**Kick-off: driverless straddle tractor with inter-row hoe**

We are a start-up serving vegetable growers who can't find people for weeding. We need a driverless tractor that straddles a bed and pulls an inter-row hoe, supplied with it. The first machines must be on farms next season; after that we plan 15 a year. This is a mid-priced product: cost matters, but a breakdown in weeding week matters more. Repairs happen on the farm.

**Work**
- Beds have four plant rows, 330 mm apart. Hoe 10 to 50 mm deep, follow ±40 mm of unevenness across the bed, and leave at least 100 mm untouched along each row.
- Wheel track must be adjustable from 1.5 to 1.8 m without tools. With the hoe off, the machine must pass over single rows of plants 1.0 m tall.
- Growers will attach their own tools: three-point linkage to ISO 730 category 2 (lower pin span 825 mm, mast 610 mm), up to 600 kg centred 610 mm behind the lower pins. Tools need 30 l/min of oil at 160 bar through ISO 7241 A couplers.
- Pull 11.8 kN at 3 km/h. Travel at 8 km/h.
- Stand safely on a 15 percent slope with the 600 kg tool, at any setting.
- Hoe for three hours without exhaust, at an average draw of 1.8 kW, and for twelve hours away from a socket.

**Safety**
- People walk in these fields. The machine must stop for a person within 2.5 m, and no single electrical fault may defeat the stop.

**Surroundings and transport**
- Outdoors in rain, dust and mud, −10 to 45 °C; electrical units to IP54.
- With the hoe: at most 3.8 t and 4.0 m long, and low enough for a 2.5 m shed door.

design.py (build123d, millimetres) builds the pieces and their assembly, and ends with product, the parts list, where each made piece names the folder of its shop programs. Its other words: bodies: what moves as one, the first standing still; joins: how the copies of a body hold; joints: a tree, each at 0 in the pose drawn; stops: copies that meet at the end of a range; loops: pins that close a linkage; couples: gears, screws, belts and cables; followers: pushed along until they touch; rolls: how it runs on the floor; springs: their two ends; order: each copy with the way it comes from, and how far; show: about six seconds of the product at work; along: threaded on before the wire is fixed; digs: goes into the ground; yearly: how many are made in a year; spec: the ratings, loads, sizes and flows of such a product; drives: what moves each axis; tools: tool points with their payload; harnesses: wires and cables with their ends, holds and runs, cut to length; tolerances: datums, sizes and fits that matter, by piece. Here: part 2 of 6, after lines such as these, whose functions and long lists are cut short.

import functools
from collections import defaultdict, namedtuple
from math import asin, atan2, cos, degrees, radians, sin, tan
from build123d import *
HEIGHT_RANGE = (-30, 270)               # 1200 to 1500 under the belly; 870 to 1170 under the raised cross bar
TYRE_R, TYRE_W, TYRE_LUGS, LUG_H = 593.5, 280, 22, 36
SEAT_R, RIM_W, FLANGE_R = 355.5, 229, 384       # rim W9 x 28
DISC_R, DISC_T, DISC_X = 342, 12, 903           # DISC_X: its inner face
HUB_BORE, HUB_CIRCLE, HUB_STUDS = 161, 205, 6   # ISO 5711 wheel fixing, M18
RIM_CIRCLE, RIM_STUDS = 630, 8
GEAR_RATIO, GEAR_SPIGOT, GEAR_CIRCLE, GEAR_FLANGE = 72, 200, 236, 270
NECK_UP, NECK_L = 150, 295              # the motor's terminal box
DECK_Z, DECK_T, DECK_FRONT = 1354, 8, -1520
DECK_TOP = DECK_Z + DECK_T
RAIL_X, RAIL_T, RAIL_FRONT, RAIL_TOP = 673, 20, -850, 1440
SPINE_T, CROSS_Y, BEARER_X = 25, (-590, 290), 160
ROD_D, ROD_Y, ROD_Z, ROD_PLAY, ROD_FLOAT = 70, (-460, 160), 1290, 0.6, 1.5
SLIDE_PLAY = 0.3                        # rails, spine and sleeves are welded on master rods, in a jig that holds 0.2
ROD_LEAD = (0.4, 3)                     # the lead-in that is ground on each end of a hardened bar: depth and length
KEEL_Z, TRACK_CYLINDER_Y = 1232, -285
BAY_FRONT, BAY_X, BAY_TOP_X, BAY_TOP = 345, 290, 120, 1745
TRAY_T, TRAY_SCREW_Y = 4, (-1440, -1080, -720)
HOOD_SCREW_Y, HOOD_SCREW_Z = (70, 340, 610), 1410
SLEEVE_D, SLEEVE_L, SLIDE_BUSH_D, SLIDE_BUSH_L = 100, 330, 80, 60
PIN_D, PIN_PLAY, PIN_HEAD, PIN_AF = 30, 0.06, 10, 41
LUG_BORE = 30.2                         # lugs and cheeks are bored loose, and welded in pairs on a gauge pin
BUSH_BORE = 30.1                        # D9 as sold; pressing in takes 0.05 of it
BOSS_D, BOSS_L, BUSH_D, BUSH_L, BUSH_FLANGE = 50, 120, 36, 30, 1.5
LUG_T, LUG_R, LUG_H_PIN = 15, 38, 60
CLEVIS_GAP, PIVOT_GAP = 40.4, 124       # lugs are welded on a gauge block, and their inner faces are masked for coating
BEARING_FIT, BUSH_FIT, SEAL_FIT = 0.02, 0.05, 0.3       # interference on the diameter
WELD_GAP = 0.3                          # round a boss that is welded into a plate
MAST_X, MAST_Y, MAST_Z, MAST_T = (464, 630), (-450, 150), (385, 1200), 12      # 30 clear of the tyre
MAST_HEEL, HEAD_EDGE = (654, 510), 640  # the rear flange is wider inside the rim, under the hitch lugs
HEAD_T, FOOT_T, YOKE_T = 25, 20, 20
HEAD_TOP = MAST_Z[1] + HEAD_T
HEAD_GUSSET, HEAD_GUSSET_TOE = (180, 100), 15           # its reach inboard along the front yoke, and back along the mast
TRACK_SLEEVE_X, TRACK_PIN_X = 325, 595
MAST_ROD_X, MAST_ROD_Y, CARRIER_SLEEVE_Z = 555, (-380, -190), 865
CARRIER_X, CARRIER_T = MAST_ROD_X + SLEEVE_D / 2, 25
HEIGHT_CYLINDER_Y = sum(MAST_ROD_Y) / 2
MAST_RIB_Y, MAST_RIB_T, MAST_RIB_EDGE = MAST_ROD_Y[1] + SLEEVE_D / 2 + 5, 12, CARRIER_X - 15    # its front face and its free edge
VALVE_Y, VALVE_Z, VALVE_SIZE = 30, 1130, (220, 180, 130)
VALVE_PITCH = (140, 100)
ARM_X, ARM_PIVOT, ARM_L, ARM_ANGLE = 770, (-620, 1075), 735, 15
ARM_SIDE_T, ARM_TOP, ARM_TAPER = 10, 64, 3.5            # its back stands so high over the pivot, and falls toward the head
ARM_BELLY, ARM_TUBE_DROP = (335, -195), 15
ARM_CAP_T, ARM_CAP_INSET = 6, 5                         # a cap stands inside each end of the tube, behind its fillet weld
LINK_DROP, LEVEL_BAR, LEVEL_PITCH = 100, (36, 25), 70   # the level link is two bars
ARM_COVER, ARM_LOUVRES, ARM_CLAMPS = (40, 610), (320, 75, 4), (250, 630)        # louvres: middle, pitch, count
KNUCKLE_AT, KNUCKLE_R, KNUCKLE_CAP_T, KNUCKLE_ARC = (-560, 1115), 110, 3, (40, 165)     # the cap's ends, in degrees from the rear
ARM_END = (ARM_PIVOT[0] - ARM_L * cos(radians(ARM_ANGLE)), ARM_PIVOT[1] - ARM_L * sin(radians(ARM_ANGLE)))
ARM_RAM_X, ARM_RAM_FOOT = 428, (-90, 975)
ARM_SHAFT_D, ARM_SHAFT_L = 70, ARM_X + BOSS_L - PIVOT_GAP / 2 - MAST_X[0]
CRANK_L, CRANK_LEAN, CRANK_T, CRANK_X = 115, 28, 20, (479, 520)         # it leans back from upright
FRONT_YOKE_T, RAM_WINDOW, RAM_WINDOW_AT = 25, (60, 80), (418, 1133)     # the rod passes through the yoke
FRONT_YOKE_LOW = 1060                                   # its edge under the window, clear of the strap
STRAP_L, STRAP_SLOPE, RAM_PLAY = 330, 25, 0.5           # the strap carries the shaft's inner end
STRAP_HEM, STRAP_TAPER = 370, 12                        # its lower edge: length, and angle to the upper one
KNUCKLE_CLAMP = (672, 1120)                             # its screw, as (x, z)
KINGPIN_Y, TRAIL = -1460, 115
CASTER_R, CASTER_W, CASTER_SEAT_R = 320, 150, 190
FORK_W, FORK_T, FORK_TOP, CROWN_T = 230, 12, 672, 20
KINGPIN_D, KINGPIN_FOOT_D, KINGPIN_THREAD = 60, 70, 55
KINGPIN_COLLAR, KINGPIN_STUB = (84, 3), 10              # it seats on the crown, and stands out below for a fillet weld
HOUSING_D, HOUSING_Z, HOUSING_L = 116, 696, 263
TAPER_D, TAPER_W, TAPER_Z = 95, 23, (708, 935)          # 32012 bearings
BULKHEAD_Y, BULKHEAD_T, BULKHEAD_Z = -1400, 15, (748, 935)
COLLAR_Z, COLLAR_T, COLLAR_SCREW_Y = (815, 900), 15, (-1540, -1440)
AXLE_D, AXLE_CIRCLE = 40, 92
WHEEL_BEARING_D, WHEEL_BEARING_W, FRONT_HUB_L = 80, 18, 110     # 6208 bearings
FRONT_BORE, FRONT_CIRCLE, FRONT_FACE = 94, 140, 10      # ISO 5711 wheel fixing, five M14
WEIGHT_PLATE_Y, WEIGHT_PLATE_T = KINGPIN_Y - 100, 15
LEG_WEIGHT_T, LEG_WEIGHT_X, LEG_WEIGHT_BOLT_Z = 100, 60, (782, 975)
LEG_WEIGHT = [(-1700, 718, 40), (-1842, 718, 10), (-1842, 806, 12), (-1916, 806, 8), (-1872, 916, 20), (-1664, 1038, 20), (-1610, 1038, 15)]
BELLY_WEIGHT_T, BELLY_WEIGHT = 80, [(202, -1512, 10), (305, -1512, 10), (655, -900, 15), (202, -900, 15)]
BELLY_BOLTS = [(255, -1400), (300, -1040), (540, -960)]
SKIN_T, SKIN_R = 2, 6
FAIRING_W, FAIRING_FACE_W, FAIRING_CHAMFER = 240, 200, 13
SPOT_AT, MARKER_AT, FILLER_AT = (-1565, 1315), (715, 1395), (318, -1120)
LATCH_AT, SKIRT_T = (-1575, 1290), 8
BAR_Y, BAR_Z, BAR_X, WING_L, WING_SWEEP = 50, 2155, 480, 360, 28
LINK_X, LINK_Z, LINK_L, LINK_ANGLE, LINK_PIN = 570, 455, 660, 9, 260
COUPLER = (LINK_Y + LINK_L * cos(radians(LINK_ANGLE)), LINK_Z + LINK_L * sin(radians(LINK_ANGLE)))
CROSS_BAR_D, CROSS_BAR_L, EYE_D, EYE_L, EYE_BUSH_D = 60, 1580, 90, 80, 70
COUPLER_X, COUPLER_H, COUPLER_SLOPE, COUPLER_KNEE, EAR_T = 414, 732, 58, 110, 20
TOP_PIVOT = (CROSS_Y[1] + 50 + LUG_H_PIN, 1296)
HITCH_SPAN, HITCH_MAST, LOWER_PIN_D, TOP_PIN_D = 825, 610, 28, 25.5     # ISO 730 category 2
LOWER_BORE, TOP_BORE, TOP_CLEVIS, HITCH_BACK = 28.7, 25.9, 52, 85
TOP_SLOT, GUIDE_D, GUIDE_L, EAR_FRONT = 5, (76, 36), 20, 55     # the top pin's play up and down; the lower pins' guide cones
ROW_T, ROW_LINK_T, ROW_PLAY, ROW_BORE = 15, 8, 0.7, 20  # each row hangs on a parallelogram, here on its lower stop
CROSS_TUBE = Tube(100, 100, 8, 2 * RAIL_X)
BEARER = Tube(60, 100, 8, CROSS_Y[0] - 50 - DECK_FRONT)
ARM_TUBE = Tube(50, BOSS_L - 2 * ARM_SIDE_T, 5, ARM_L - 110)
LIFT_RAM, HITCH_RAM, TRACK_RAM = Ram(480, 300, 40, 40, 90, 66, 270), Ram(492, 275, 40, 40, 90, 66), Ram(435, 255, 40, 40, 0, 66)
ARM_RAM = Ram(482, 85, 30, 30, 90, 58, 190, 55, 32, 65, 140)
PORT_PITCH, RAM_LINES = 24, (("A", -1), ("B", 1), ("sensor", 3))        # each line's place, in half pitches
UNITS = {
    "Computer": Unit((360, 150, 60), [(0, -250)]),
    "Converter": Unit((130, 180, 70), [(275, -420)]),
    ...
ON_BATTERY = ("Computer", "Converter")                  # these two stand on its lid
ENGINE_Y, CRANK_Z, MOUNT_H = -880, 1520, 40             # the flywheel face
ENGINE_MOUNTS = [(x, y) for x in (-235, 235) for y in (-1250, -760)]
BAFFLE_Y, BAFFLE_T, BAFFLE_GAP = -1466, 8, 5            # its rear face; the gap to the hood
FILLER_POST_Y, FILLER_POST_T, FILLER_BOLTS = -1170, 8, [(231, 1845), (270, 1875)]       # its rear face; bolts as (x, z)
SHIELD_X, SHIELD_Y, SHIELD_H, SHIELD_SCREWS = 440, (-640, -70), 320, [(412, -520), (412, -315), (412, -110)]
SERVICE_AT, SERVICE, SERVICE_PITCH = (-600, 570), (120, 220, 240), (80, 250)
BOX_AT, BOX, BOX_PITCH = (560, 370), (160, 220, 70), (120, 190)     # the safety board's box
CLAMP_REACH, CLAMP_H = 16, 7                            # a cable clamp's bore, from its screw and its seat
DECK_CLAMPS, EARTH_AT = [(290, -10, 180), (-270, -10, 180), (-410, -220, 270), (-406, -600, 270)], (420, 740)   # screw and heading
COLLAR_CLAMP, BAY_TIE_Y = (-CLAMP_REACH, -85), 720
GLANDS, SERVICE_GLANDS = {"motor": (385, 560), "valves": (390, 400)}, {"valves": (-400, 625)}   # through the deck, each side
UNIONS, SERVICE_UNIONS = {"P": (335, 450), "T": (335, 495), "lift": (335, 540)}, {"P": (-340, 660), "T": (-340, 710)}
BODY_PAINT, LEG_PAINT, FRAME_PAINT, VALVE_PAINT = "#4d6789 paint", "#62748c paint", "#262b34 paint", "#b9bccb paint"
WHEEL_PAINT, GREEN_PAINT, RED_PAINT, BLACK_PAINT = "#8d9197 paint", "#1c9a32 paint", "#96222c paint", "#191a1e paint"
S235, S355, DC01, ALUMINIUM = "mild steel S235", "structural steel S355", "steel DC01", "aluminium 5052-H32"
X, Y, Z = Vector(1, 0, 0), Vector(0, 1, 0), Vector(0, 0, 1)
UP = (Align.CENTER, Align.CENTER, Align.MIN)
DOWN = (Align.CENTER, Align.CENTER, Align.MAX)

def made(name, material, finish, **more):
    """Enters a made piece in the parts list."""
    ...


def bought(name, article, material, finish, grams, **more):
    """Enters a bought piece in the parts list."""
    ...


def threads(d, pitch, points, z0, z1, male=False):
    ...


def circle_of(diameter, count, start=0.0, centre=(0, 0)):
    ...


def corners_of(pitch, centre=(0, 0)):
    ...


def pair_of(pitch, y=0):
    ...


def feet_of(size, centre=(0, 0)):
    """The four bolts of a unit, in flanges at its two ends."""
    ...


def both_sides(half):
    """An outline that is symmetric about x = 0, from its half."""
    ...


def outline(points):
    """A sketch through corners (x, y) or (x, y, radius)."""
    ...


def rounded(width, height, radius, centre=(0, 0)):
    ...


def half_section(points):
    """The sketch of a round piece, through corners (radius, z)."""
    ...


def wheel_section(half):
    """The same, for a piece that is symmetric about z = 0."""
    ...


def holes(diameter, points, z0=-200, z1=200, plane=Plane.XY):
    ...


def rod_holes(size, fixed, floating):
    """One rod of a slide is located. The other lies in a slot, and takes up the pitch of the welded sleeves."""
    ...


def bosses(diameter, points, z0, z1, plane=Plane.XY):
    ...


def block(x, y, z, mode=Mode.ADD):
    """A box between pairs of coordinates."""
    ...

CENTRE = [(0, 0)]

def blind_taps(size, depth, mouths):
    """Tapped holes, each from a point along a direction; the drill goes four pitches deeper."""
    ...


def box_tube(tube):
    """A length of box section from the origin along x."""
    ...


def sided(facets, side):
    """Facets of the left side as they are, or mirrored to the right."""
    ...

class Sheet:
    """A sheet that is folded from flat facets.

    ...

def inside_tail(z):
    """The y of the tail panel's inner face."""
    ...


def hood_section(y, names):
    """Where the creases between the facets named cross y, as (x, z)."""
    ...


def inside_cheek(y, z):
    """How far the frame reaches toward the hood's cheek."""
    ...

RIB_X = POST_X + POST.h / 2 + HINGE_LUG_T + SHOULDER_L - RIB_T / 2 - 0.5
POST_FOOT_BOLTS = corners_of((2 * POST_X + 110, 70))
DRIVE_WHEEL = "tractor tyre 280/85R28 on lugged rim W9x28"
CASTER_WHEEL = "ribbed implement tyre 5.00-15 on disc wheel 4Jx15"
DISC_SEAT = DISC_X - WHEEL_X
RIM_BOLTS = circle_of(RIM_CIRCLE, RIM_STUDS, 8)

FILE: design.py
@bought("Drive rim", DRIVE_WHEEL, "steel", "#b4b4b4 paint", 34000, threads=threads(16, 2, RIM_BOLTS, DISC_SEAT, DISC_SEAT + 42, True))
def make_drive_rim():
    half = RIM_W / 2
    wall = [(SEAT_R - 28, 45), (SEAT_R, 65), (SEAT_R, half), (FLANGE_R, half), (FLANGE_R, half + 9), (FLANGE_R - 7, half + 12),
            (FLANGE_R - 12, half + 6), (SEAT_R, half + 6), (SEAT_R - 6, half), (SEAT_R - 6, 68), (SEAT_R - 34, 48)]
    with BuildPart() as part:
        revolve(wheel_section(wall), Axis.Z)
        with Locations((0, 0, DISC_SEAT)), PolarLocations(RIM_CIRCLE / 2 + 6, RIM_STUDS, 8):
            Box(62, 70, 14, align=DOWN)
        bosses(16, RIM_BOLTS, DISC_SEAT, DISC_SEAT + 42)
    return part.part


@made("Wheel disc", S355, WHEEL_PAINT)
def make_wheel_disc():
    with BuildPart() as part:
        Cylinder(DISC_R, DISC_T, align=UP)
        holes(HUB_BORE, CENTRE)
        holes(20, circle_of(HUB_CIRCLE, HUB_STUDS))
        holes(17.5, RIM_BOLTS)
    return part.part


@bought("Caster tyre", CASTER_WHEEL, "rubber NR", "#262322 rubber", 9000)
def make_caster_tyre():
    half, r = CASTER_W / 2, CASTER_R
    wall = [(CASTER_SEAT_R, 51), (CASTER_SEAT_R + 19, 51), (CASTER_SEAT_R + 22, 62), (255, half + 3, 70), (r - 24, half - 8), (r - 15, half - 15),
            (r - 9, 48), (r - 18, 45), (r - 16, 39), (r - 5, 37), (r - 1, 20), (r - 11, 17), (r - 11, 12), (r, 10)]
    air = [(CASTER_SEAT_R - 1, 39), (255, half - 10), (r - 28, 48)]
    with BuildPart() as part:
        revolve(wheel_section(wall), Axis.Z)
        revolve(wheel_section(air), Axis.Z, mode=Mode.SUBTRACT)
    return part.part


@bought("Caster rim", CASTER_WHEEL, "steel", WHEEL_PAINT, 8500)
def make_caster_rim():
    r = CASTER_SEAT_R
    wall = [(r - 18, 20), (r, 30), (r, 51), (r + 18, 51), (r + 18, 58), (r + 11, 60), (r + 8, 55), (r, 55), (r - 4, 51), (r - 4, 32), (r - 22, 22)]
    dish = [(FRONT_BORE / 2, FRONT_FACE), (100, FRONT_FACE), (130, FRONT_FACE - 14), (r - 20, FRONT_FACE - 14)]
    with BuildPart() as part:
        revolve(wheel_section(wall), Axis.Z)
        revolve(half_section([*dish, *[(x, z + 6) for x, z in reversed(dish)]]), Axis.Z)
        holes(15.5, circle_of(FRONT_CIRCLE, 5))
    return part.part


# ---------------------------------------------------------------- main frame

DECK_M8 = [*[p for name, unit in UNITS.items() if name not in ON_BATTERY for place in unit.places for p in feet_of(unit.size, place)],
           *[(x, BAR_Y + y) for x, y in POST_FOOT_BOLTS], *corners_of(SERVICE_PITCH, SERVICE_AT), EARTH_AT]
DECK_GLANDS, DECK_UNIONS = ([*[(side * x, y) for x, y in pairs.values() for side in (1, -1)], *single.values()]
                            for pairs, single in ((GLANDS, SERVICE_GLANDS), (UNIONS, SERVICE_UNIONS)))
DECK_REAR = inside_tail(DECK_TOP)


@made("Deck", S355, FRAME_PAINT)
def make_deck():
    half = [(inside_cheek(DECK_FRONT, DECK_Z), DECK_FRONT), (RAIL_X, RAIL_FRONT - 38), (RAIL_X, DECK_REAR), (BAY_X - 12, DECK_REAR, 5),
            (BAY_X - 12, 590, 30), (100, BAY_FRONT + 12, 30)]
    with BuildPart() as part:
        extrude(outline(both_sides(half)), DECK_T)
        extrude(rounded(240, 460, 30, (0, ENGINE_Y - 240)), DECK_T, mode=Mode.SUBTRACT)     # sump
        for x in (-180, 180):                           # the battery's floor lies in the open air
            extrude(rounded(270, 400, 40, (x, -310)), DECK_T, mode=Mode.SUBTRACT)
        holes(8, DECK_M8)                               # tapped M8
        holes(10, ENGINE_MOUNTS)                        # tapped M10
        holes(5, [*corners_of(BOX_PITCH, BOX_AT), *[clamp[:2] for clamp in DECK_CLAMPS], *SHIELD_SCREWS])       # tapped M5
        holes(32, DECK_GLANDS)                          # tapped M32 x 1.5
        holes(22, DECK_UNIONS)                          # tapped M22 x 1.5
        holes(17.5, both_sides(BELLY_BOLTS))
    return part.part


def belly_taps(side):
    return 16, 36, [((side * x, y, BELLY_WEIGHT_T), (0, 0, -1)) for x, y in BELLY_BOLTS]


def belly_weight(side):
    with BuildPart() as part:
        extrude(outline([(side * x, y, r) for x, y, r in BELLY_WEIGHT]), BELLY_WEIGHT_T)
        blind_taps(*belly_taps(side))
    return part.part


@made("Belly weight left", S235, FRAME_PAINT)
def make_belly_weight_left():
    return belly_weight(1)


@made("Belly weight right", S235, FRAME_PAINT)
def make_belly_weight_right():
    return belly_weight(-1)


@made("Side rail", S355, FRAME_PAINT)
def make_side_rail():
    front, rear = ROD_Y
    lower = [(RAIL_FRONT, 1330, 10), (CROSS_Y[0] - 70, KEEL_Z, 20), (front + 65, KEEL_Z, 15), (front + 100, 1342, 25),
             (-150, 1342, 25), (-70, 1296, 30), (rear - 120, 1296, 30), (rear - 55, KEEL_Z, 30), (CROSS_Y[1] + 65, KEEL_Z, 20),
             (CROSS_Y[1] + 150, 1325, 30), (inside_tail(DECK_Z - 4), DECK_Z - 4)]
    upper = [(inside_tail(1600), 1600), (DECK_REAR - 45, 1600, 8), (DECK_REAR - 55, 1370, 20),      # the tail panel's post
             (MARKER_AT[0] - 50, 1370, 10), (MARKER_AT[0] - 80, RAIL_TOP, 10), (RAIL_FRONT, RAIL_TOP, 10)]
    with BuildPart() as part:
        extrude(outline(lower + upper), RAIL_T / 2, both=True)
        rod_holes(ROD_D, *[(y, ROD_Z) for y in ROD_Y])
        holes(8, [(y, HOOD_SCREW_Z) for y in HOOD_SCREW_Y])     # tapped M8
    return part.part


@made("Spine", S355, FRAME_PAINT)
def make_spine():
    front, rear = CROSS_Y[0] + CROSS_TUBE.w / 2, CROSS_Y[1] - CROSS_TUBE.w / 2
    with BuildPart() as part:
        extrude(outline([(front, KEEL_Z, 8), (rear, KEEL_Z, 8), (rear, DECK_Z), (front, DECK_Z)]), SPINE_T / 2, both=True)
        rod_holes(ROD_D, *[(y, ROD_Z) for y in ROD_Y])
        holes(13, [(y, 0) for y in ROD_Y], -ROD_Z, -KEEL_Z, Plane.XZ)
    return part.part


@made("Cross tube", S355, FRAME_PAINT)
def make_cross_tube():
    with BuildPart() as part:
        box_tube(CROSS_TUBE)
        holes(8, [(200, 0)], -60, 0)                    # vent
    return part.part


@made("Engine bearer", S355, FRAME_PAINT)
def make_engine_bearer():
    with BuildPart() as part:
        box_tube(BEARER)
        holes(8, [(y - DECK_FRONT, 0) for y in TRAY_SCREW_Y], -60, 0)   # tapped M8
    return part.part


@made("Belly tray", S235, FRAME_PAINT)
def make_belly_tray():
    with BuildPart() as part:
        extrude(outline(both_sides([(inside_cheek(DECK_FRONT, KEEL_Z), DECK_FRONT, 10), (660, -900, 20), (660, CROSS_Y[0] - 55, 10)])), TRAY_T)
        holes(9, [(x, y) for x in (-BEARER_X, BEARER_X) for y in TRAY_SCREW_Y])
    return part.part


@made("Radiator baffle", S235, FRAME_PAINT)
def make_radiator_baffle():
    """Air comes in at the tail, passes electrics, battery and engine in turn, and is pushed through the radiator and out under the nose.

    Baffle, deck and skirt keep it from coming back.
    """
    (width, _, height), front, gap = UNITS["Radiator"].size, BAFFLE_Y - BAFFLE_T, SKIN_T + BAFFLE_GAP
    *creases, (edge, top) = hood_section(front, ["cheek", "temple", "brow", "roof"])
    half = [(inside_cheek(front, DECK_TOP), DECK_TOP), *[(round(x - gap), round(z - 2), 10) for x, z in creases], (round(edge - 4), round(top - gap), 10)]
    with BuildPart() as part:
        extrude(outline(both_sides(half)), BAFFLE_T)
        extrude(rounded(width + 6, 2 * height + 6, 3, (0, DECK_TOP)), BAFFLE_T, mode=Mode.SUBTRACT)
        extrude(rounded(36, 150, 15, (-round(RIB_X), round(top))), BAFFLE_T, mode=Mode.SUBTRACT)        # the nose lamps' cable
    return part.part


@made("Baffle skirt", S235, FRAME_PAINT)
def make_baffle_skirt():
    low, front = DECK_Z - BEARER.h - TRAY_T, DECK_FRONT - SKIRT_T
    with BuildPart() as part:
        extrude(outline(both_sides([(inside_cheek(front, z), z, 4) for z in (low, DECK_TOP)])), SKIRT_T)
        holes(8, pair_of(2 * BEARER_X, low + 18))       # drains of the bearers
    return part.part


@made("Filler post", S235, FRAME_PAINT)
def make_filler_post():
    with BuildPart() as part:
        extrude(outline([(320, DECK_TOP), (430, DECK_TOP), (350, 1790, 40), (292, 1897, 10), (215, 1897, 10), (215, 1822, 10), (295, 1822, 25)]),
                FILLER_POST_T / 2, both=True)
        holes(9, FILLER_BOLTS)
    return part.part


SHIELD_SHEET = Sheet([[(a[0], y, a[1]) for y in SHIELD_Y] + [(b[0], y, b[1]) for y in reversed(SHIELD_Y)]
                      for a, b in (((SHIELD_X, DECK_TOP), (SHIELD_X, DECK_TOP + SHIELD_H)), ((SHIELD_X - 45, DECK_TOP), (SHIELD_X, DECK_TOP)))], SKIN_T, SKIN_R)


@made("Heat shield", "galvanised steel DX51D", "zinc steel")
def make_heat_shield():
    """Between silencer and battery."""
    with BuildPart() as part:
        SHIELD_SHEET.fold()
        holes(6, SHIELD_SCREWS, DECK_Z, DECK_TOP + 5)
    return part.part


BAY = [(BAY_X, DECK_TOP + 1), (BAY_TOP_X, BAY_TOP), (-BAY_TOP_X, BAY_TOP), (-BAY_X, DECK_TOP + 1)]
BAY_SHEET = Sheet([[(a[0], BAY_FRONT, a[1]), (a[0], inside_tail(a[1]) - 0.05, a[1]), (b[0], inside_tail(b[1]) - 0.05, b[1]), (b[0], BAY_FRONT, b[1])]
                   for a, b in zip(BAY, BAY[1:])], SKIN_T, SKIN_R)


@made("Hitch bay", S235, FRAME_PAINT)
def make_hitch_bay():
    """The tunnel into which the coupler rises."""
    with BuildPart() as part:
        BAY_SHEET.fold()
        for x in (-6, 6):                               # bridge for a cable tie
            extrude(Plane.XY.offset(BAY_TOP) * rounded(4, 12, 1, (x, BAY_TIE_Y)), 5, both=True, mode=Mode.SUBTRACT)
    return part.part


@made("Bay wall", S235, FRAME_PAINT)
def make_bay_wall():
    with BuildPart() as part:
        extrude(outline(both_sides([(BAY_X + 6, DECK_TOP), (BAY_TOP_X + 3, BAY_TOP + 5, 10)])), 3)
    return part.part


ROD_CASE, ROD_SPOT = 4, 13
TRACK_ROD_L, TRACK_ROD_TAPS = 2 * (RAIL_X + RAIL_T) - 2, (12, 28, [((ROD_D / 2, 0, 0), (-1, 0, 0))])


def rod_side(diameter, low, high):
    (depth, length), r = ROD_LEAD, diameter / 2
    return [(r - depth, low), (r, low + length), (r, high - length), (r - depth, high)]


def hardened_bar(diameter, low, high):
    revolve(half_section([(0, low), *rod_side(diameter, low, high), (0, high)]), Axis.Z)


@made("Track rod", "hardened shaft steel", "chrome")
def make_track_rod():
    with BuildPart() as part:
        hardened_bar(ROD_D, -TRACK_ROD_L / 2, TRACK_ROD_L / 2)
        holes(ROD_SPOT, CENTRE, ROD_D / 2 - ROD_CASE, ROD_D, Plane.YZ)  # spot-faced through the hard skin, so that the tap cuts only the core
        blind_taps(*TRACK_ROD_TAPS)
    return part.part


# ---------------------------------------------------------------- pieces that the joints share

@made("Lug", S355, FRAME_PAINT)
def make_lug():
    with BuildPart() as part:
        with BuildSketch():
            Circle(LUG_R)
            Rectangle(LUG_H_PIN, 2 * LUG_R, align=(Align.MAX, Align.CENTER))
        extrude(amount=LUG_T / 2, both=True)
        holes(LUG_BORE, CENTRE)
    return part.part


def sleeve_section(outside, length, bore, seat, depths):
    """A tube with a chamfered seat at each end."""
    r, s, h = outside / 2, seat / 2, length / 2
    return [(s + 1, -h), (r - 1, -h), (r, 1 - h), (r, h - 1), (r - 1, h), (s + 1, h), (s, h - 1), (s, h - depths[1]),
            (bore / 2, h - depths[1]), (bore / 2, depths[0] - h), (s, depths[0] - h), (s, 1 - h)]


SLIDE_SLEEVE = (SLEEVE_D, SLEEVE_L, 74, SLIDE_BUSH_D, (SLIDE_BUSH_L, SLIDE_BUSH_L))
PIVOT_BOSS = (BOSS_D, BOSS_L, 32, BUSH_D, (BUSH_L + 1, BUSH_L + 1))
ARM_SHAFT = (ARM_SHAFT_D, ARM_SHAFT_L, *PIVOT_BOSS[2:])


@made("Slide sleeve", S355, FRAME_PAINT)
def make_slide_sleeve():
    with BuildPart() as part:
        revolve(half_section(sleeve_section(*SLIDE_SLEEVE)), Axis.Z)
    return part.part


@made("Pivot boss", S355, FRAME_PAINT)
def make_pivot_boss():
    with BuildPart() as part:
        revolve(half_section(sleeve_section(*PIVOT_BOSS)), Axis.Z)
    return part.part


@bought("Slide bush", "bronze plain bush 70x80x60 with graphite plugs and wiper", "bronze", "bronze", 600)
def make_slide_bush():
    with BuildPart() as part:
        Cylinder((SLIDE_BUSH_D + BUSH_FIT) / 2, SLIDE_BUSH_L, align=DOWN)
        holes(ROD_D + SLIDE_PLAY, CENTRE)
        chamfer(part.edges().filter_by(GeomType.CIRCLE), 1)
    return part.part


@bought("Pivot bush", "flanged bronze bush 30x36x30 with graphite plugs", "bronze", "bronze", 95)
def make_pivot_bush():
    with BuildPart() as part:
        Cylinder((BUSH_D + BUSH_FIT) / 2, BUSH_L, align=DOWN)
        Cylinder(23, BUSH_FLANGE, align=UP)
        holes(BUSH_BORE, CENTRE)
    return part.part


# Shoulder pins: diameter, grip and thread. The thin nut only keeps the pin in; it is locked against the shoulder.
Pin = namedtuple("Pin", "d grip thread head", defaults=[PIN_AF])
PIN_TAIL, PIN_RELIEF, PIN_PITCH = 15, 3, 1.5
PINS = {
    "Clevis pin": Pin(PIN_D - PIN_PLAY, CLEVIS_GAP + 2 * LUG_T, 24),
    "Pivot pin": Pin(PIN_D - PIN_PLAY, PIVOT_GAP + 2 * LUG_T, 24),
    "Arm pin": Pin(PIN_D - PIN_PLAY, BOSS_L, 24),
    "Shaft pin": Pin(PIN_D, ARM_SHAFT_L + PIVOT_GAP - BOSS_L + 2 * LUG_T, 24, None),    # ground bar, with a nut at each end
    "Row pin": Pin(ROW_BORE - 0.2, ROW_T + 2 * (ROW_LINK_T + ROW_PLAY), 16, 27),
}
# ISO 730 category 2 upper hitch pin, with the 12 mm hole for a linch pin
HITCH_PINS = {"Top hitch pin": Pin(TOP_PIN_D, TOP_CLEVIS + 2 * LUG_T, None)}
LINCH_HOLE, LINCH_AT, LINCH_TAIL = 12, 6.6, 22           # the hole and the tip, past the grip


def threaded_end(pin):
    r, t, shoulder, tip = pin.d / 2, pin.thread / 2, pin.grip, pin.grip + PIN_TAIL
    return [(r, shoulder - 0.5), (r - 0.5, shoulder), (t - 1.1, shoulder), (t - 1.1, shoulder + PIN_RELIEF),
            (t, shoulder + PIN_RELIEF), (t, tip - 1.2), (t - 1.2, tip), (0, tip)]


def shoulder_pin(pin):
    with BuildPart() as part:
        with BuildSketch():
            RegularPolygon(pin.head / 2, 6, major_radius=False)
        extrude(amount=-PIN_HEAD)
        revolve(half_section([(0, 0), (pin.d / 2, 0), *threaded_end(pin)]), Axis.Z)
    return part.part


def pin_entry(name):
    pin = PINS[name]
    ends = [(pin.grip + PIN_RELIEF, pin.grip + PIN_TAIL)] + ([] if pin.head else [(-PIN_RELIEF, -PIN_TAIL)])
    return made(name, "alloy steel 42CrMo4", "zinc steel", threads=[t for end in ends for t in threads(pin.thread, PIN_PITCH, CENTRE, *end, True)])


@pin_entry("Clevis pin")
def make_clevis_pin():
    return shoulder_pin(PINS["Clevis pin"])


@pin_entry("Pivot pin")
def make_pivot_pin():
    return shoulder_pin(PINS["Pivot pin"])


@pin_entry("Arm pin")
def make_arm_pin():
    return shoulder_pin(PINS["Arm pin"])


@pin_entry("Shaft pin")
def make_shaft_pin():
    pin = PINS["Shaft pin"]
    with BuildPart() as part:
        revolve(half_section([*[(r, pin.grip - z) for r, z in reversed(threaded_end(pin))], *threaded_end(pin)]), Axis.Z)
    return part.part


@pin_entry("Row pin")
def make_row_pin():
    return shoulder_pin(PINS["Row pin"])


def hitch_pin(pin):
    r, tip = pin.d / 2, pin.grip + LINCH_TAIL
    with BuildPart() as part:
        with BuildSketch():
            RegularPolygon(pin.head / 2, 6, major_radius=False)
        extrude(amount=-PIN_HEAD)
        revolve(half_section([(0, 0), (r, 0), (r, tip - 3), (r - 3, tip), (0, tip)]), Axis.Z)
        holes(LINCH_HOLE, [(0, pin.grip + LINCH_AT)], plane=Plane.YZ)
    return part.part


STUD_SPIGOT, STUD_THREAD, STUD_LINCH = LUG_T - 1, 24, GUIDE_L + 49 + LINCH_HOLE / 2     # ISO 730: 49 from the shoulder to the linch pin
STUD_ENDS = (-STUD_SPIGOT - PIN_TAIL, STUD_LINCH + 15)


@made("Lower hitch pin", "alloy steel 42CrMo4", "zinc steel", threads=threads(STUD_THREAD, PIN_PITCH, CENTRE, -STUD_SPIGOT - PIN_RELIEF, STUD_ENDS[0], True))
def make_lower_hitch_pin():
    """A fixed stud. Its cone leads the coupler's hook in from 20 aside."""
    (tail, tip), r, t, spigot = STUD_ENDS, LOWER_PIN_D / 2, STUD_THREAD / 2, (PIN_D - PIN_PLAY) / 2
    relief = -STUD_SPIGOT - PIN_RELIEF
    with BuildPart() as part:
        revolve(half_section([(0, tail), (t - 1.2, tail), (t, tail + 1.2), (t, relief), (t - 1.1, relief), (t - 1.1, -STUD_SPIGOT),
                              (spigot - 0.5, -STUD_SPIGOT), (spigot, 0.5 - STUD_SPIGOT), (spigot, 0), (GUIDE_D[0] / 2, 0), (GUIDE_D[0] / 2, 2),
                              (GUIDE_D[1] / 2, GUIDE_L), (r, GUIDE_L), (r, tip - 3), (r - 3, tip), (0, tip)]), Axis.Z)
        holes(LINCH_HOLE, [(0, STUD_LINCH)], plane=Plane.YZ)
    return part.part


@made("Top hitch pin", "alloy steel 42CrMo4", "zinc steel")
def make_top_hitch_pin():
    return hitch_pin(HITCH_PINS["Top hitch pin"])


@bought("Linch pin", "linch pin DIN 11023 12x45 with spring clip", "steel", "zinc steel", 50)
def make_linch_pin():
    ring = LINCH_TAIL - LINCH_AT + 1.7
    with BuildPart() as part:
        bosses(LINCH_HOLE - 0.1, CENTRE, -30, 15, Plane.YZ)
        block((14.1, 27), (-8, 8), (-5.9, 5.9))
        bosses(5, [(20, 0)], 0, ring + 2.5)
        with Locations((0, 0, ring)):
            Torus(20, 1.7)
    return part.part


# ---------------------------------------------------------------- side frame and wheel carrier

def mast_facets():
    (back, edge), (front, rear), (low, high) = MAST_X, MAST_Y, MAST_Z
    walls, (heel, knee) = [((back, rear), (back, front)), ((back, front), (edge, front))], MAST_HEEL
    flange = [(heel, low), (back, low), (back, high), (edge, high), (edge, knee + 60), (heel, knee)]
    return [*[[(*a, low), (*b, low), (*b, high), (*a, high)] for a, b in walls], [(x, rear, z) for x, z in flange]]


MAST_SHEETS = {side: Sheet(sided([[Vector(p) for p in facet] for facet in mast_facets()], side), MAST_T, 20) for side in (1, -1)}
MAST_RODS = [(MAST_ROD_X, y) for y in reversed(MAST_ROD_Y)]
HEIGHT_PIN = (CARRIER_X - LUG_H_PIN, HEIGHT_CYLINDER_Y, MAST_Z[1] - LUG_H_PIN)


def mast(side):
    back = Plane.YZ.offset(side * MAST_X[0])
    low, top = MAST_Z[0], TYRE_R + NECK_UP - HEIGHT_RANGE[0] + 45
    motor_way = both_sides([(74, low - 10), (74, low + 10, 10), (38, low + 40, 20), (38, top, 30)])
    hose_way = (HEIGHT_PIN[1], HEIGHT_PIN[2] - LIFT_RAM.port - PORT_PITCH / 2)
    with BuildPart() as part:
        MAST_SHEETS[side].fold()
        extrude(back * outline(motor_way), 20, both=True, mode=Mode.SUBTRACT)   # at full height the motor comes out this way
        extrude(back * rounded(60, 100, 20, hose_way), 20, both=True, mode=Mode.SUBTRACT)
        holes(BOSS_D + WELD_GAP, [ARM_RAM_FOOT], -20, 20, back)
        holes(8, corners_of(VALVE_PITCH, (VALVE_Y, VALVE_Z)), -20, 20, back)    # tapped M8
    return part.part


@made("Mast left", S355, FRAME_PAINT)
def make_mast_left():
    return mast(1)


@made("Mast right", S355, FRAME_PAINT)
def make_mast_right():
    return mast(-1)


@made("Mast head", S355, FRAME_PAINT)
def make_mast_head():
    """Its front corner runs inboard as a gusset, which backs the front yoke over the cylinder's window."""
    back, (front, rear), (reach, depth) = MAST_X[0], MAST_Y, HEAD_GUSSET
    gusset = [(back, front + depth, 60), (back - reach, front + HEAD_GUSSET_TOE, 5), (back - reach, front)]
    with BuildPart() as part:
        extrude(outline([(HEAD_EDGE, front), (HEAD_EDGE, rear), (back, rear), *gusset]), HEAD_T / 2, both=True)
        rod_holes(ROD_D, *MAST_RODS)
    return part.part


@made("Mast foot", S355, FRAME_PAINT)
def make_mast_foot():
    back, edge, front, y = MAST_X[0] - 8, CARRIER_X - 6, MAST_Y[0] - 8, HEIGHT_CYLINDER_Y
    notch = [(edge, y - 58, 5), (498, y - 58, 12), (498, y + 58, 12), (edge, y + 58, 5)]
    with BuildPart() as part:
        extrude(outline([(back, front, 30), (edge, front, 5), *notch, (edge, MAST_RIB_Y, 5), (back, MAST_RIB_Y, 5)]), FOOT_T / 2, both=True)
        rod_holes(MAST_ROD_TAPS[0], *MAST_RODS)         # the rods' bolts bear in shear
    return part.part


@made("Mast rib", S355, FRAME_PAINT)
def make_mast_rib():
    """It stands inside the mast from head to foot, and takes the rear rod's side load past the motor's slot."""
    back, low, top = MAST_X[0] + MAST_T, MAST_Z[0] - FOOT_T, MAST_Z[1]
    with BuildPart() as part:
        extrude(outline([(back, low, 5), (MAST_RIB_EDGE, low, 5), (MAST_RIB_EDGE, top), (back, top)]), MAST_RIB_T / 2, both=True)
    return part.part


YOKE_SADDLE = [(TRACK_SLEEVE_X + 120, HEAD_TOP), *[(TRACK_SLEEVE_X + x, ROD_Z - SLEEVE_D / 2) for x in (100, -100)], (TRACK_SLEEVE_X - 100, 1180, 10)]
KNUCKLE_BACK = MAST_Y[0] - FRONT_YOKE_T
KNUCKLE_HALF = (KNUCKLE_R ** 2 - (KNUCKLE_BACK - KNUCKLE_AT[0]) ** 2) ** 0.5    # half the height of the cheeks, where they meet the yoke


@made("Yoke", S355, FRAME_PAINT)
def make_yoke():
    with BuildPart() as part:
        extrude(outline([*YOKE_SADDLE, (MAST_X[0], 1090, 20), (500, 1000, 10), (MAST_X[1], 1000, 10), (MAST_X[1], HEAD_TOP)]), YOKE_T / 2, both=True)
    return part.part


@made("Front yoke", S355, FRAME_PAINT)
def make_front_yoke():
    """It reaches out over the tyre, and is the back of the knuckle."""
    end, low, top = ARM_X + PIVOT_GAP / 2 + LUG_T, KNUCKLE_AT[1] - KNUCKLE_HALF, KNUCKLE_AT[1] + KNUCKLE_HALF
    with BuildPart() as part:
        extrude(outline([*YOKE_SADDLE, (345, FRONT_YOKE_LOW, 60), (MAST_X[0], FRONT_YOKE_LOW, 15), (500, 1000, 10), (MAST_X[1] - 10, 1000, 10),
                         (MAST_X[1] + 20, low, 20), (end, low), (end, top), (end - 150, top, 40), (HEAD_EDGE, HEAD_TOP, 20)]), FRONT_YOKE_T / 2, both=True)
        extrude(rounded(*RAM_WINDOW, 15, RAM_WINDOW_AT), FRONT_YOKE_T, both=True, mode=Mode.SUBTRACT)
        holes(5, [KNUCKLE_CLAMP])                       # tapped M5
    return part.part


def knuckle_cheek():
    """A disc, with a lobe for the level link's pin."""
    link = (ARM_PIVOT[0], ARM_PIVOT[1] - LINK_DROP)
    way = Vector(link) - Vector(KNUCKLE_AT)
    spread = 90 - degrees(asin((KNUCKLE_R - LUG_R) / way.length))
    rims = [way.normalized().rotate(Axis.Z, k * spread) for k in (1, -1)]
    flanks = [*[rim * KNUCKLE_R + KNUCKLE_AT for rim in rims], *[rim * LUG_R + link for rim in reversed(rims)]]
    bosses(2 * KNUCKLE_R, [KNUCKLE_AT], -LUG_T / 2, LUG_T / 2)
    extrude(outline([(p.X, p.Y) for p in flanks]), LUG_T / 2, both=True)
    bosses(2 * LUG_R, [link], -LUG_T / 2, LUG_T / 2)
    split(bisect_by=Plane.YZ.offset(KNUCKLE_BACK), keep=Keep.BOTTOM)
    holes(LUG_BORE, [link])


@made("Outer cheek", S355, LEG_PAINT)
def make_outer_cheek():
    with BuildPart() as part:
        knuckle_cheek()
        holes(LUG_BORE, [ARM_PIVOT])
    return part.part


@made("Inner cheek", S355, LEG_PAINT)
def make_inner_cheek():
    with BuildPart() as part:
        knuckle_cheek()
        with BuildSketch(), Locations(Pos(*ARM_PIVOT) * Rot(Z=ARM_ANGLE) * Pos(-KNUCKLE_R / 2)):    # the arm's shaft enters from the front
            SlotCenterToCenter(KNUCKLE_R, ARM_SHAFT_D + 6)
        extrude(amount=LUG_T, both=True, mode=Mode.SUBTRACT)
        extrude(rounded(70, 40, 14, (KNUCKLE_BACK, KNUCKLE_CLAMP[1] + CLAMP_REACH)), LUG_T, both=True, mode=Mode.SUBTRACT)  # cable way
    return part.part


@made("Knuckle cap", S235, LEG_PAINT)
def make_knuckle_cap():
    """Rolled about z, from the x axis onward."""
    with BuildPart() as part:
        with BuildSketch(Plane.XZ), Locations((KNUCKLE_R - KNUCKLE_CAP_T / 2, 0)):
            Rectangle(KNUCKLE_CAP_T, PIVOT_GAP)
        revolve(axis=Axis.Z, revolution_arc=KNUCKLE_ARC[1] - KNUCKLE_ARC[0])
    return part.part


@made("Shaft strap", S355, FRAME_PAINT)
def make_shaft_strap():
    """It lies along the thrust of the arm's cylinder, and leads it back into the mast. It deepens toward the mast, for the caster's side load."""
    with BuildPart() as part:
        with BuildSketch():
            with BuildLine():
                eye = CenterArc((0, 0), LUG_R, 90, 180 - STRAP_TAPER)
                heel = eye @ 1 + (eye % 1) * STRAP_HEM
                FilletPolyline(eye @ 1, heel, (STRAP_L, LUG_R), eye @ 0, radius=30)
            make_face()
        extrude(amount=LUG_T / 2, both=True)
        holes(LUG_BORE, CENTRE)
    return part.part


RAM_BOSS_L = PINS["Arm pin"].grip - ARM_RAM.eye - RAM_PLAY
RAM_BOSS_X = ARM_RAM_X + (ARM_RAM.eye + RAM_PLAY + RAM_BOSS_L) / 2


@made("Ram boss", S355, FRAME_PAINT)
def make_ram_boss():
    """It holds the pin at each end of the arm's cylinder."""
    with BuildPart() as part:
        Cylinder(BOSS_D / 2, RAM_BOSS_L)
        holes(BUSH_BORE, CENTRE)
        chamfer(part.edges().filter_by(GeomType.CIRCLE), 1)
    return part.part


@made("Ram stay", S355, FRAME_PAINT)
def make_ram_stay():
    (y, z), front, rear = ARM_RAM_FOOT, MAST_RIB_Y + MAST_RIB_T, MAST_Y[1] - MAST_T
    with BuildPart() as part:                           # inside the mast, from the rib to the rear flange; it forks round the boss
        extrude(outline([(front, z + 40), (front, z - 40), (rear, z - 125), (rear, z), (y + 30, z + 40, 40)]), LUG_T / 2, both=True)
        with BuildSketch():
            SlotCenterPoint((front, z), ARM_RAM_FOOT, BOSS_D + WELD_GAP)
        extrude(amount=LUG_T, both=True, mode=Mode.SUBTRACT)
    return part.part


MAST_ROD_L, MAST_ROD_TAPS = HEAD_TOP - MAST_Z[0], (20, 36, [((0, 0, 0), (0, 0, 1))])


@made("Mast rod", "hardened shaft steel", "chrome")
def make_mast_rod():
    with BuildPart() as part:
        hardened_bar(ROD_D, 0, MAST_ROD_L)
        blind_taps(*MAST_ROD_TAPS)
    return part.part


GEAR_BOLTS = circle_of(GEAR_CIRCLE, 8, 22.5)


@made("Carrier plate", S355, FRAME_PAINT)
def make_carrier_plate():
    """Its origin is on the wheel's axis."""
    top, front, rear = CARRIER_SLEEVE_Z + SLEEVE_D / 2 - TYRE_R, MAST_ROD_Y[0] - 45, GEAR_FLANGE / 2
    with BuildPart() as part:
        extrude(outline([(rear, -150, 80), (rear, 170, 40), (-130, top, 20), (front, top, 10), (front, -30, 30), (-130, -150, 80)]),
                CARRIER_T / 2, both=True)
        holes(GEAR_SPIGOT + 0.4, CENTRE)
        holes(17.5, GEAR_BOLTS)
    return part.part


# ---------------------------------------------------------------- front arm; x runs from its pivot to the caster head

ARM_BACK = Plane((0, ARM_TOP, 0), x_dir=X.rotate(Axis.Z, -ARM_TAPER), z_dir=Y.rotate(Axis.Z, -ARM_TAPER))
ARM_COVER_SCREWS = (ARM_COVER[0] + 50, ARM_COVER[1] - 25)
ARM_SIDE_TAPS = (5, 12, [(ARM_BACK.from_local_coords((x, 0)), -ARM_BACK.z_dir) for x in ARM_COVER_SCREWS])


@made("Arm tube", S355, LEG_PAINT)
def make_arm_tube():
    start = (ARM_L - ARM_TUBE.length) / 2
    with BuildPart() as part:
        box_tube(ARM_TUBE)
        holes(5, [(x - start, CLAMP_REACH) for x in ARM_CLAMPS], -40, 0, Plane.XZ)       # tapped M5
    return part.part


@made("Arm tube cap", S355, LEG_PAINT)
def make_arm_tube_cap():
    """It keeps the tube's end square when a side load on the caster twists the arm."""
    walls = 2 * ARM_TUBE.wall + WELD_GAP
    with BuildPart() as part:
        extrude(rounded(ARM_TUBE.w - walls, ARM_TUBE.h - walls, ARM_TUBE.wall), ARM_CAP_T)
    return part.part


@made("Arm side", S355, LEG_PAINT)
def make_arm_side():
    back = [(x, ARM_TOP - x * tan(radians(ARM_TAPER)), radius) for x, radius in ((ARM_L - 70, 30), (-56, 58))]
    with BuildPart() as part:
        extrude(outline([(-56, -47, 46), (100, -47, 30), (*ARM_BELLY, 90), (ARM_BELLY[0] + 190, -100, 120), (ARM_L - 62, -100, 15),
                         (ARM_L - 30, -46, 10), (ARM_L + 40, -42, 34), (ARM_L + 40, 38, 34), (ARM_L - 20, 38, 34), *back]), ARM_SIDE_T / 2, both=True)
        holes(ARM_SHAFT_D + WELD_GAP, CENTRE)
        holes(BOSS_D + WELD_GAP, [(ARM_L, 0)])
        blind_taps(*ARM_SIDE_TAPS)
    return part.part


@made("Arm shaft", S355, FRAME_PAINT)
def make_arm_shaft():
    with BuildPart() as part:
        revolve(half_section(sleeve_section(*ARM_SHAFT)), Axis.Z)
    return part.part

@made("Arm crank", S355, FRAME_PAINT)
def make_arm_crank():
    with BuildPart() as part:
        extrude(outline(both_sides([(68, -57, 54), (31, CRANK_L + 37, 35)])), CRANK_T / 2, both=True)
        holes(ARM_SHAFT_D + WELD_GAP, CENTRE)
        holes(BOSS_D + WELD_GAP, [(0, CRANK_L)])
    return part.part


@made("Arm cover", DC01, LEG_PAINT)
def make_arm_cover():
    middle, pitch, count = ARM_LOUVRES
    with BuildPart() as part:
        extrude(rounded(ARM_COVER[1] - ARM_COVER[0], BOSS_L + 1, 5, (sum(ARM_COVER) / 2, 0)), SKIN_T)
        with BuildSketch():
            with Locations((middle, 0)), GridLocations(pitch, 0, count, 1):
                SlotOverall(86, 16, rotation=90)
        extrude(amount=SKIN_T, mode=Mode.SUBTRACT)
        holes(5.5, [(x, y * (BOSS_L - ARM_SIDE_T) / 2) for x in ARM_COVER_SCREWS for y in (-1, 1)])
    return part.part


@made("Level link", S355, FRAME_PAINT)
def make_level_link():
    with BuildPart() as part:
        block((15, ARM_L - 15), *[(-size / 2, size / 2) for size in LEVEL_BAR])
        holes(BOSS_D + 0.1, [(0, 0), (ARM_L, 0)])
    return part.part


# ---------------------------------------------------------------- caster

@made("Head cheek", S355, FRAME_PAINT)
def make_head_cheek():
    (y, z), front = ARM_END, BULKHEAD_Y + BULKHEAD_T
    with BuildPart() as part:
        extrude(outline([(front, BULKHEAD_Z[0]), (y + 38, BULKHEAD_Z[0], 35), (y + 38, z + 40, 35), (front, z + 40)]), LUG_T / 2, both=True)
        holes(LUG_BORE, [(y, z), (y, z - LINK_DROP)])
    return part.part


@made("Head bulkhead", S355, FRAME_PAINT)
def make_head_bulkhead():
    with BuildPart() as part:
        extrude(rounded(FAIRING_W - 4, BULKHEAD_Z[1] - BULKHEAD_Z[0], 3), BULKHEAD_T / 2, both=True)
    return part.part


COLLAR_TAPS = (8, 18, [((side * FAIRING_W / 2, y - KINGPIN_Y, 0), (-side, 0, 0)) for side in (1, -1) for y in COLLAR_SCREW_Y])


@made("Head collar", S355, FRAME_PAINT)
def make_head_collar():
    rear = BULKHEAD_Y - KINGPIN_Y
    with BuildPart() as part:
        extrude(outline(both_sides([(FAIRING_W / 2, -100, 8), (FAIRING_W / 2, rear), (40, rear), (40, 0)])), COLLAR_T / 2, both=True)
        holes(HOUSING_D + WELD_GAP, CENTRE)
        blind_taps(*COLLAR_TAPS)
        holes(5, [COLLAR_CLAMP])                        # tapped M5
    return part.part


LEG_WEIGHT_BOLTS = [(k * LEG_WEIGHT_X, z) for k in (1, -1) for z in LEG_WEIGHT_BOLT_Z]
LEG_WEIGHT_TAPS = (16, 28, [((WEIGHT_PLATE_Y - WEIGHT_PLATE_T, z, 0), (-1, 0, 0)) for z in LEG_WEIGHT_BOLT_Z])


@made("Weight plate", S355, FRAME_PAINT)
def make_weight_plate():
    low, high = LEG_WEIGHT_BOLT_Z
    with BuildPart() as part:                           # the cables to the bumper pass its notch
        extrude(outline(both_sides([(105, low - 24, 10), (105, high + 26, 10), (28, high + 26, 10), (28, COLLAR_Z[1], 12)])), WEIGHT_PLATE_T)
        holes(17.5, LEG_WEIGHT_BOLTS)
    return part.part


@made("Leg weight", S235, FRAME_PAINT)
def make_leg_weight():
    (low, high), back = LEG_WEIGHT_BOLT_Z, WEIGHT_PLATE_Y - WEIGHT_PLATE_T
    with BuildPart() as part:
        extrude(outline([(back, low - 26), *LEG_WEIGHT, (back, high + 26)]), LEG_WEIGHT_T / 2, both=True)
        blind_taps(*LEG_WEIGHT_TAPS)
    return part.part


KINGPIN_HOUSING = (HOUSING_D, HOUSING_L, 86, TAPER_D - BEARING_FIT, (TAPER_Z[0] + TAPER_W - HOUSING_Z, HOUSING_Z + HOUSING_L - TAPER_Z[1]))
GREASE_TAPS = (6, 18, [((HOUSING_D / 2, 0, -75), (-1, 0, 0))])


@made("Kingpin housing", S355, FRAME_PAINT)
def make_kingpin_housing():
    with BuildPart() as part:
        revolve(half_section(sleeve_section(*KINGPIN_HOUSING)), Axis.Z)
        blind_taps(*GREASE_TAPS)
    return part.part


KINGPIN_SEAT, KINGPIN_SLIDE = KINGPIN_D + BEARING_FIT, KINGPIN_D - BEARING_FIT      # the lower cone is pressed on; the upper slides, for setting
KINGPIN_SPIGOT = KINGPIN_FOOT_D + BUSH_FIT
KINGPIN_Z = FORK_TOP - FORK_T - KINGPIN_STUB            # its lower end
KINGPIN_CROWN = FORK_TOP + CROWN_T - KINGPIN_Z
KINGPIN_STEPS = [z - KINGPIN_Z for z in (TAPER_Z[0], TAPER_Z[1] + TAPER_W - 4, TAPER_Z[1] + TAPER_W + 16)]  # shoulder, thread, tip


@made("Kingpin", "alloy steel 42CrMo4", "steel", threads=threads(KINGPIN_THREAD, 2, CENTRE, KINGPIN_STEPS[1] + 4, KINGPIN_STEPS[2], True))
def make_kingpin():
    shoulder, neck, tip = KINGPIN_STEPS
    spigot, foot, seat, r, t = (d / 2 for d in (KINGPIN_SPIGOT, KINGPIN_FOOT_D, KINGPIN_SEAT, KINGPIN_SLIDE, KINGPIN_THREAD))
    collar, over = KINGPIN_COLLAR[0] / 2, KINGPIN_CROWN + KINGPIN_COLLAR[1]
    with BuildPart() as part:
        revolve(half_section([(0, 0), (spigot - 1, 0), (spigot, 1), (spigot, KINGPIN_CROWN), (collar, KINGPIN_CROWN), (collar, over), (foot, over),
                              (foot, shoulder - 1), (foot - 1, shoulder), (seat, shoulder), (seat, shoulder + TAPER_W), (r, shoulder + TAPER_W + 2),
                              (r, neck - 1), (r - 1, neck), (t - 1.5, neck), (t - 1.5, neck + 4), (t, neck + 4), (t, tip - 1.5), (t - 1.5, tip),
                              (0, tip)]), Axis.Z)
    return part.part


def fork_facets():
    half, front, rear = FORK_W / 2, -75, TRAIL + 60
    blade = [(front, FORK_TOP), (front, FORK_TOP - 90), (TRAIL - 65, CASTER_R - 35), (TRAIL - 40, CASTER_R - 58),
             (rear - 22, CASTER_R - 58), (rear, CASTER_R - 35), (rear, FORK_TOP)]
    blade = [Vector(half, y, z) for y, z in blade]
    return [[Vector(x, y, FORK_TOP) for x, y in ((0, front), (half, front), (half, rear), (0, rear))], blade]


FORK_SHEETS = {side: Sheet(sided(fork_facets(), side), FORK_T, 20) for side in (1, -1)}
AXLE_BOLTS = circle_of(AXLE_CIRCLE, 4, 45)


def fork_half(side):
    # Two halves, butt-welded under the crown, for the U is too deep for the brake
    with BuildPart() as part:
        FORK_SHEETS[side].fold()
        holes(KINGPIN_FOOT_D + WELD_GAP, CENTRE, KINGPIN_Z - 1, FORK_TOP + 1)
        holes(17.5, [(TRAIL, CASTER_R)], plane=Plane.YZ)
        holes(13.5, [(TRAIL + y, CASTER_R + z) for y, z in AXLE_BOLTS], plane=Plane.YZ)
    return part.part


@made("Fork half left", S235, LEG_PAINT)
def make_fork_half_left():
    return fork_half(1)


@made("Fork half right", S235, LEG_PAINT)
def make_fork_half_right():
    return fork_half(-1)


@made("Fork crown", S355, LEG_PAINT)
def make_fork_crown():
    with BuildPart() as part:
        extrude(outline(both_sides([(72, -62, 20), (72, 70, 30), (40, 130, 20)])), CROWN_T)
        holes(KINGPIN_FOOT_D, CENTRE)
    return part.part


AXLE_SEAT = AXLE_D + BEARING_FIT / 2
AXLE_L, AXLE_COLLAR = FORK_W - 2 * FORK_T, FRONT_HUB_L / 2 - WHEEL_BEARING_W
AXLE_TAPS = (16, 34, [((0, 0, end * AXLE_L / 2), (0, 0, -end)) for end in (1, -1)])


@made("Front axle", "alloy steel 42CrMo4", "steel")
def make_front_axle():
    r, end = AXLE_SEAT / 2, AXLE_L / 2
    half = [(AXLE_D / 2 + 4, AXLE_COLLAR), (r, AXLE_COLLAR), (r, end - 1), (r - 1, end), (0, end)]
    with BuildPart() as part:
        revolve(wheel_section(half), Axis.Z)
        blind_taps(*AXLE_TAPS)
    return part.part


AXLE_BOSS = (116, 16, 48, (AXLE_L - FRONT_HUB_L) / 2 - 0.2, AXLE_D + 0.1)   # flange and its thickness, nose, length, bore


@made("Axle boss", S355, "zinc steel")
def make_axle_boss():
    flange, thick, nose, length, bore = AXLE_BOSS
    with BuildPart() as part:
        revolve(half_section([(bore / 2, 0), (flange / 2, 0), (flange / 2, thick), (nose / 2, thick), (nose / 2, length),
                              (bore / 2 + 0.5, length), (bore / 2, length - 0.5)]), Axis.Z)
        holes(12, AXLE_BOLTS)                           # tapped M12
    return part.part


FRONT_HUB = (FRONT_BORE - 0.2, FRONT_HUB_L, 72, WHEEL_BEARING_D - BEARING_FIT, (WHEEL_BEARING_W, WHEEL_BEARING_W))
FRONT_FLANGE = (170, 18)


@made("Front hub", S355, "zinc steel")
def make_front_hub():
    with BuildPart() as part:
        revolve(half_section(sleeve_section(*FRONT_HUB)), Axis.Z)
        with BuildSketch(Plane.XY.offset(FRONT_FACE)):
            Circle(FRONT_FLANGE[0] / 2)
            Circle(WHEEL_BEARING_D / 2, mode=Mode.SUBTRACT)
        extrude(amount=-FRONT_FLANGE[1])
        holes(14, circle_of(FRONT_CIRCLE, 5))           # tapped M14
    return part.part


# ---------------------------------------------------------------- hitch

@made("Lower link side", S355, BLACK_PAINT)
def make_lower_link_side():
    with BuildPart() as part:
        extrude(outline([(-42, -42, 36), (LINK_L - 150, -42), (LINK_L - 60, -62), (LINK_L + 62, -62, 56), (LINK_L + 62, 62, 56),
                         (LINK_L - 60, 62), (LINK_L - 150, 42), (-42, 42, 36)]), LUG_T / 2, both=True)
        holes(BOSS_D + WELD_GAP, CENTRE)
        holes(LUG_BORE, [(LINK_PIN, 0)])
        holes(EYE_D + WELD_GAP, [(LINK_L, 0)])
    return part.part


@made("Link eye", S355, BLACK_PAINT)
def make_link_eye():
    with BuildPart() as part:
        Cylinder(EYE_D / 2, EYE_L)
        holes(EYE_BUSH_D, CENTRE)
        chamfer(part.edges().filter_by(GeomType.CIRCLE), 1)
    return part.part


@bought("Eye bush", "bronze plain bush 60x70x80 with graphite plugs and wipers", "bronze", "bronze", 680)
def make_eye_bush():
    with BuildPart() as part:
        Cylinder((EYE_BUSH_D + BUSH_FIT) / 2, EYE_L)
        holes(CROSS_BAR_D + 0.4, CENTRE)
        chamfer(part.edges().filter_by(GeomType.CIRCLE), 0.8)
    return part.part


COUPLER_TOP = (COUPLER[0], COUPLER[1] + COUPLER_H)
TOP_LINK_L = (Vector(COUPLER_TOP) - Vector(TOP_PIVOT)).length
TOP_LINK_GAP, TOP_LINK_T = 56, 12


@made("Top link side", S355, BLACK_PAINT)
def make_top_link_side():
    with BuildPart() as part:
        with BuildSketch(), Locations((TOP_LINK_L / 2, 0)):
            SlotCenterToCenter(TOP_LINK_L, 76)
        extrude(amount=TOP_LINK_T / 2, both=True)
        holes(BOSS_D + WELD_GAP, [(0, 0), (TOP_LINK_L, 0)])
    return part.part


@made("Top link web", S355, BLACK_PAINT)
def make_top_link_web():
    with BuildPart() as part:
        Box(TOP_LINK_L - 110, TOP_LINK_GAP, 8)
    return part.part


@made("Cross bar", "hardened shaft steel", "blackened steel")
def make_cross_bar():
    """Black-nitrided piston-rod stock; nothing is welded to it. It draws out sideways, with the coupler off, for straddling tall rows."""
    with BuildPart() as part:
        hardened_bar(CROSS_BAR_D, -CROSS_BAR_L / 2, CROSS_BAR_L / 2)
    return part.part


EAR_TAPS = (12, EAR_FRONT - CROSS_BAR_D / 2 + 4, [((-EAR_FRONT, 0, 0), (1, 0, 0))])     # set screw


@made("Coupler ear", S355, BLACK_PAINT)
def make_coupler_ear():
    """A hook that picks up a fixed lower pin; the top pin then keeps it there. Its origin, as that of the next plates, is on the cross bar."""
    top, front, rear = COUPLER_KNEE + 70, HITCH_BACK - LOWER_BORE / 2, HITCH_BACK + LOWER_BORE / 2
    with BuildPart() as part:
        extrude(outline([(-EAR_FRONT, -EAR_FRONT, 40), (rear + 34, -EAR_FRONT, 45), (rear + 34, 46, 6), (rear + 20, 46, 4), (rear, 22, 10), (rear, 0),
                         (front, 0), (front, 30, 20), (42, 100, 30), (42, top, 8), (-EAR_FRONT, top, 8)]), EAR_T / 2, both=True)
        holes(LOWER_BORE, [(HITCH_BACK, 0)])
        holes(CROSS_BAR_D + SLIDE_PLAY, CENTRE)
        blind_taps(*EAR_TAPS)
    return part.part


@made("Coupler apex", S355, BLACK_PAINT)
def make_coupler_apex():
    low, top = HITCH_MAST - 42, COUPLER_H + 40
    with BuildPart() as part:
        extrude(outline(both_sides([(42, low, 8), (42, top, 35)])), LUG_T / 2, both=True)
        holes(LUG_BORE, [(0, COUPLER_H)])
    return part.part


@made("Coupler bridge", S355, BLACK_PAINT)
def make_coupler_bridge():
    with BuildPart() as part:
        Box(PIVOT_GAP, 104, LUG_T, align=UP)
    return part.part
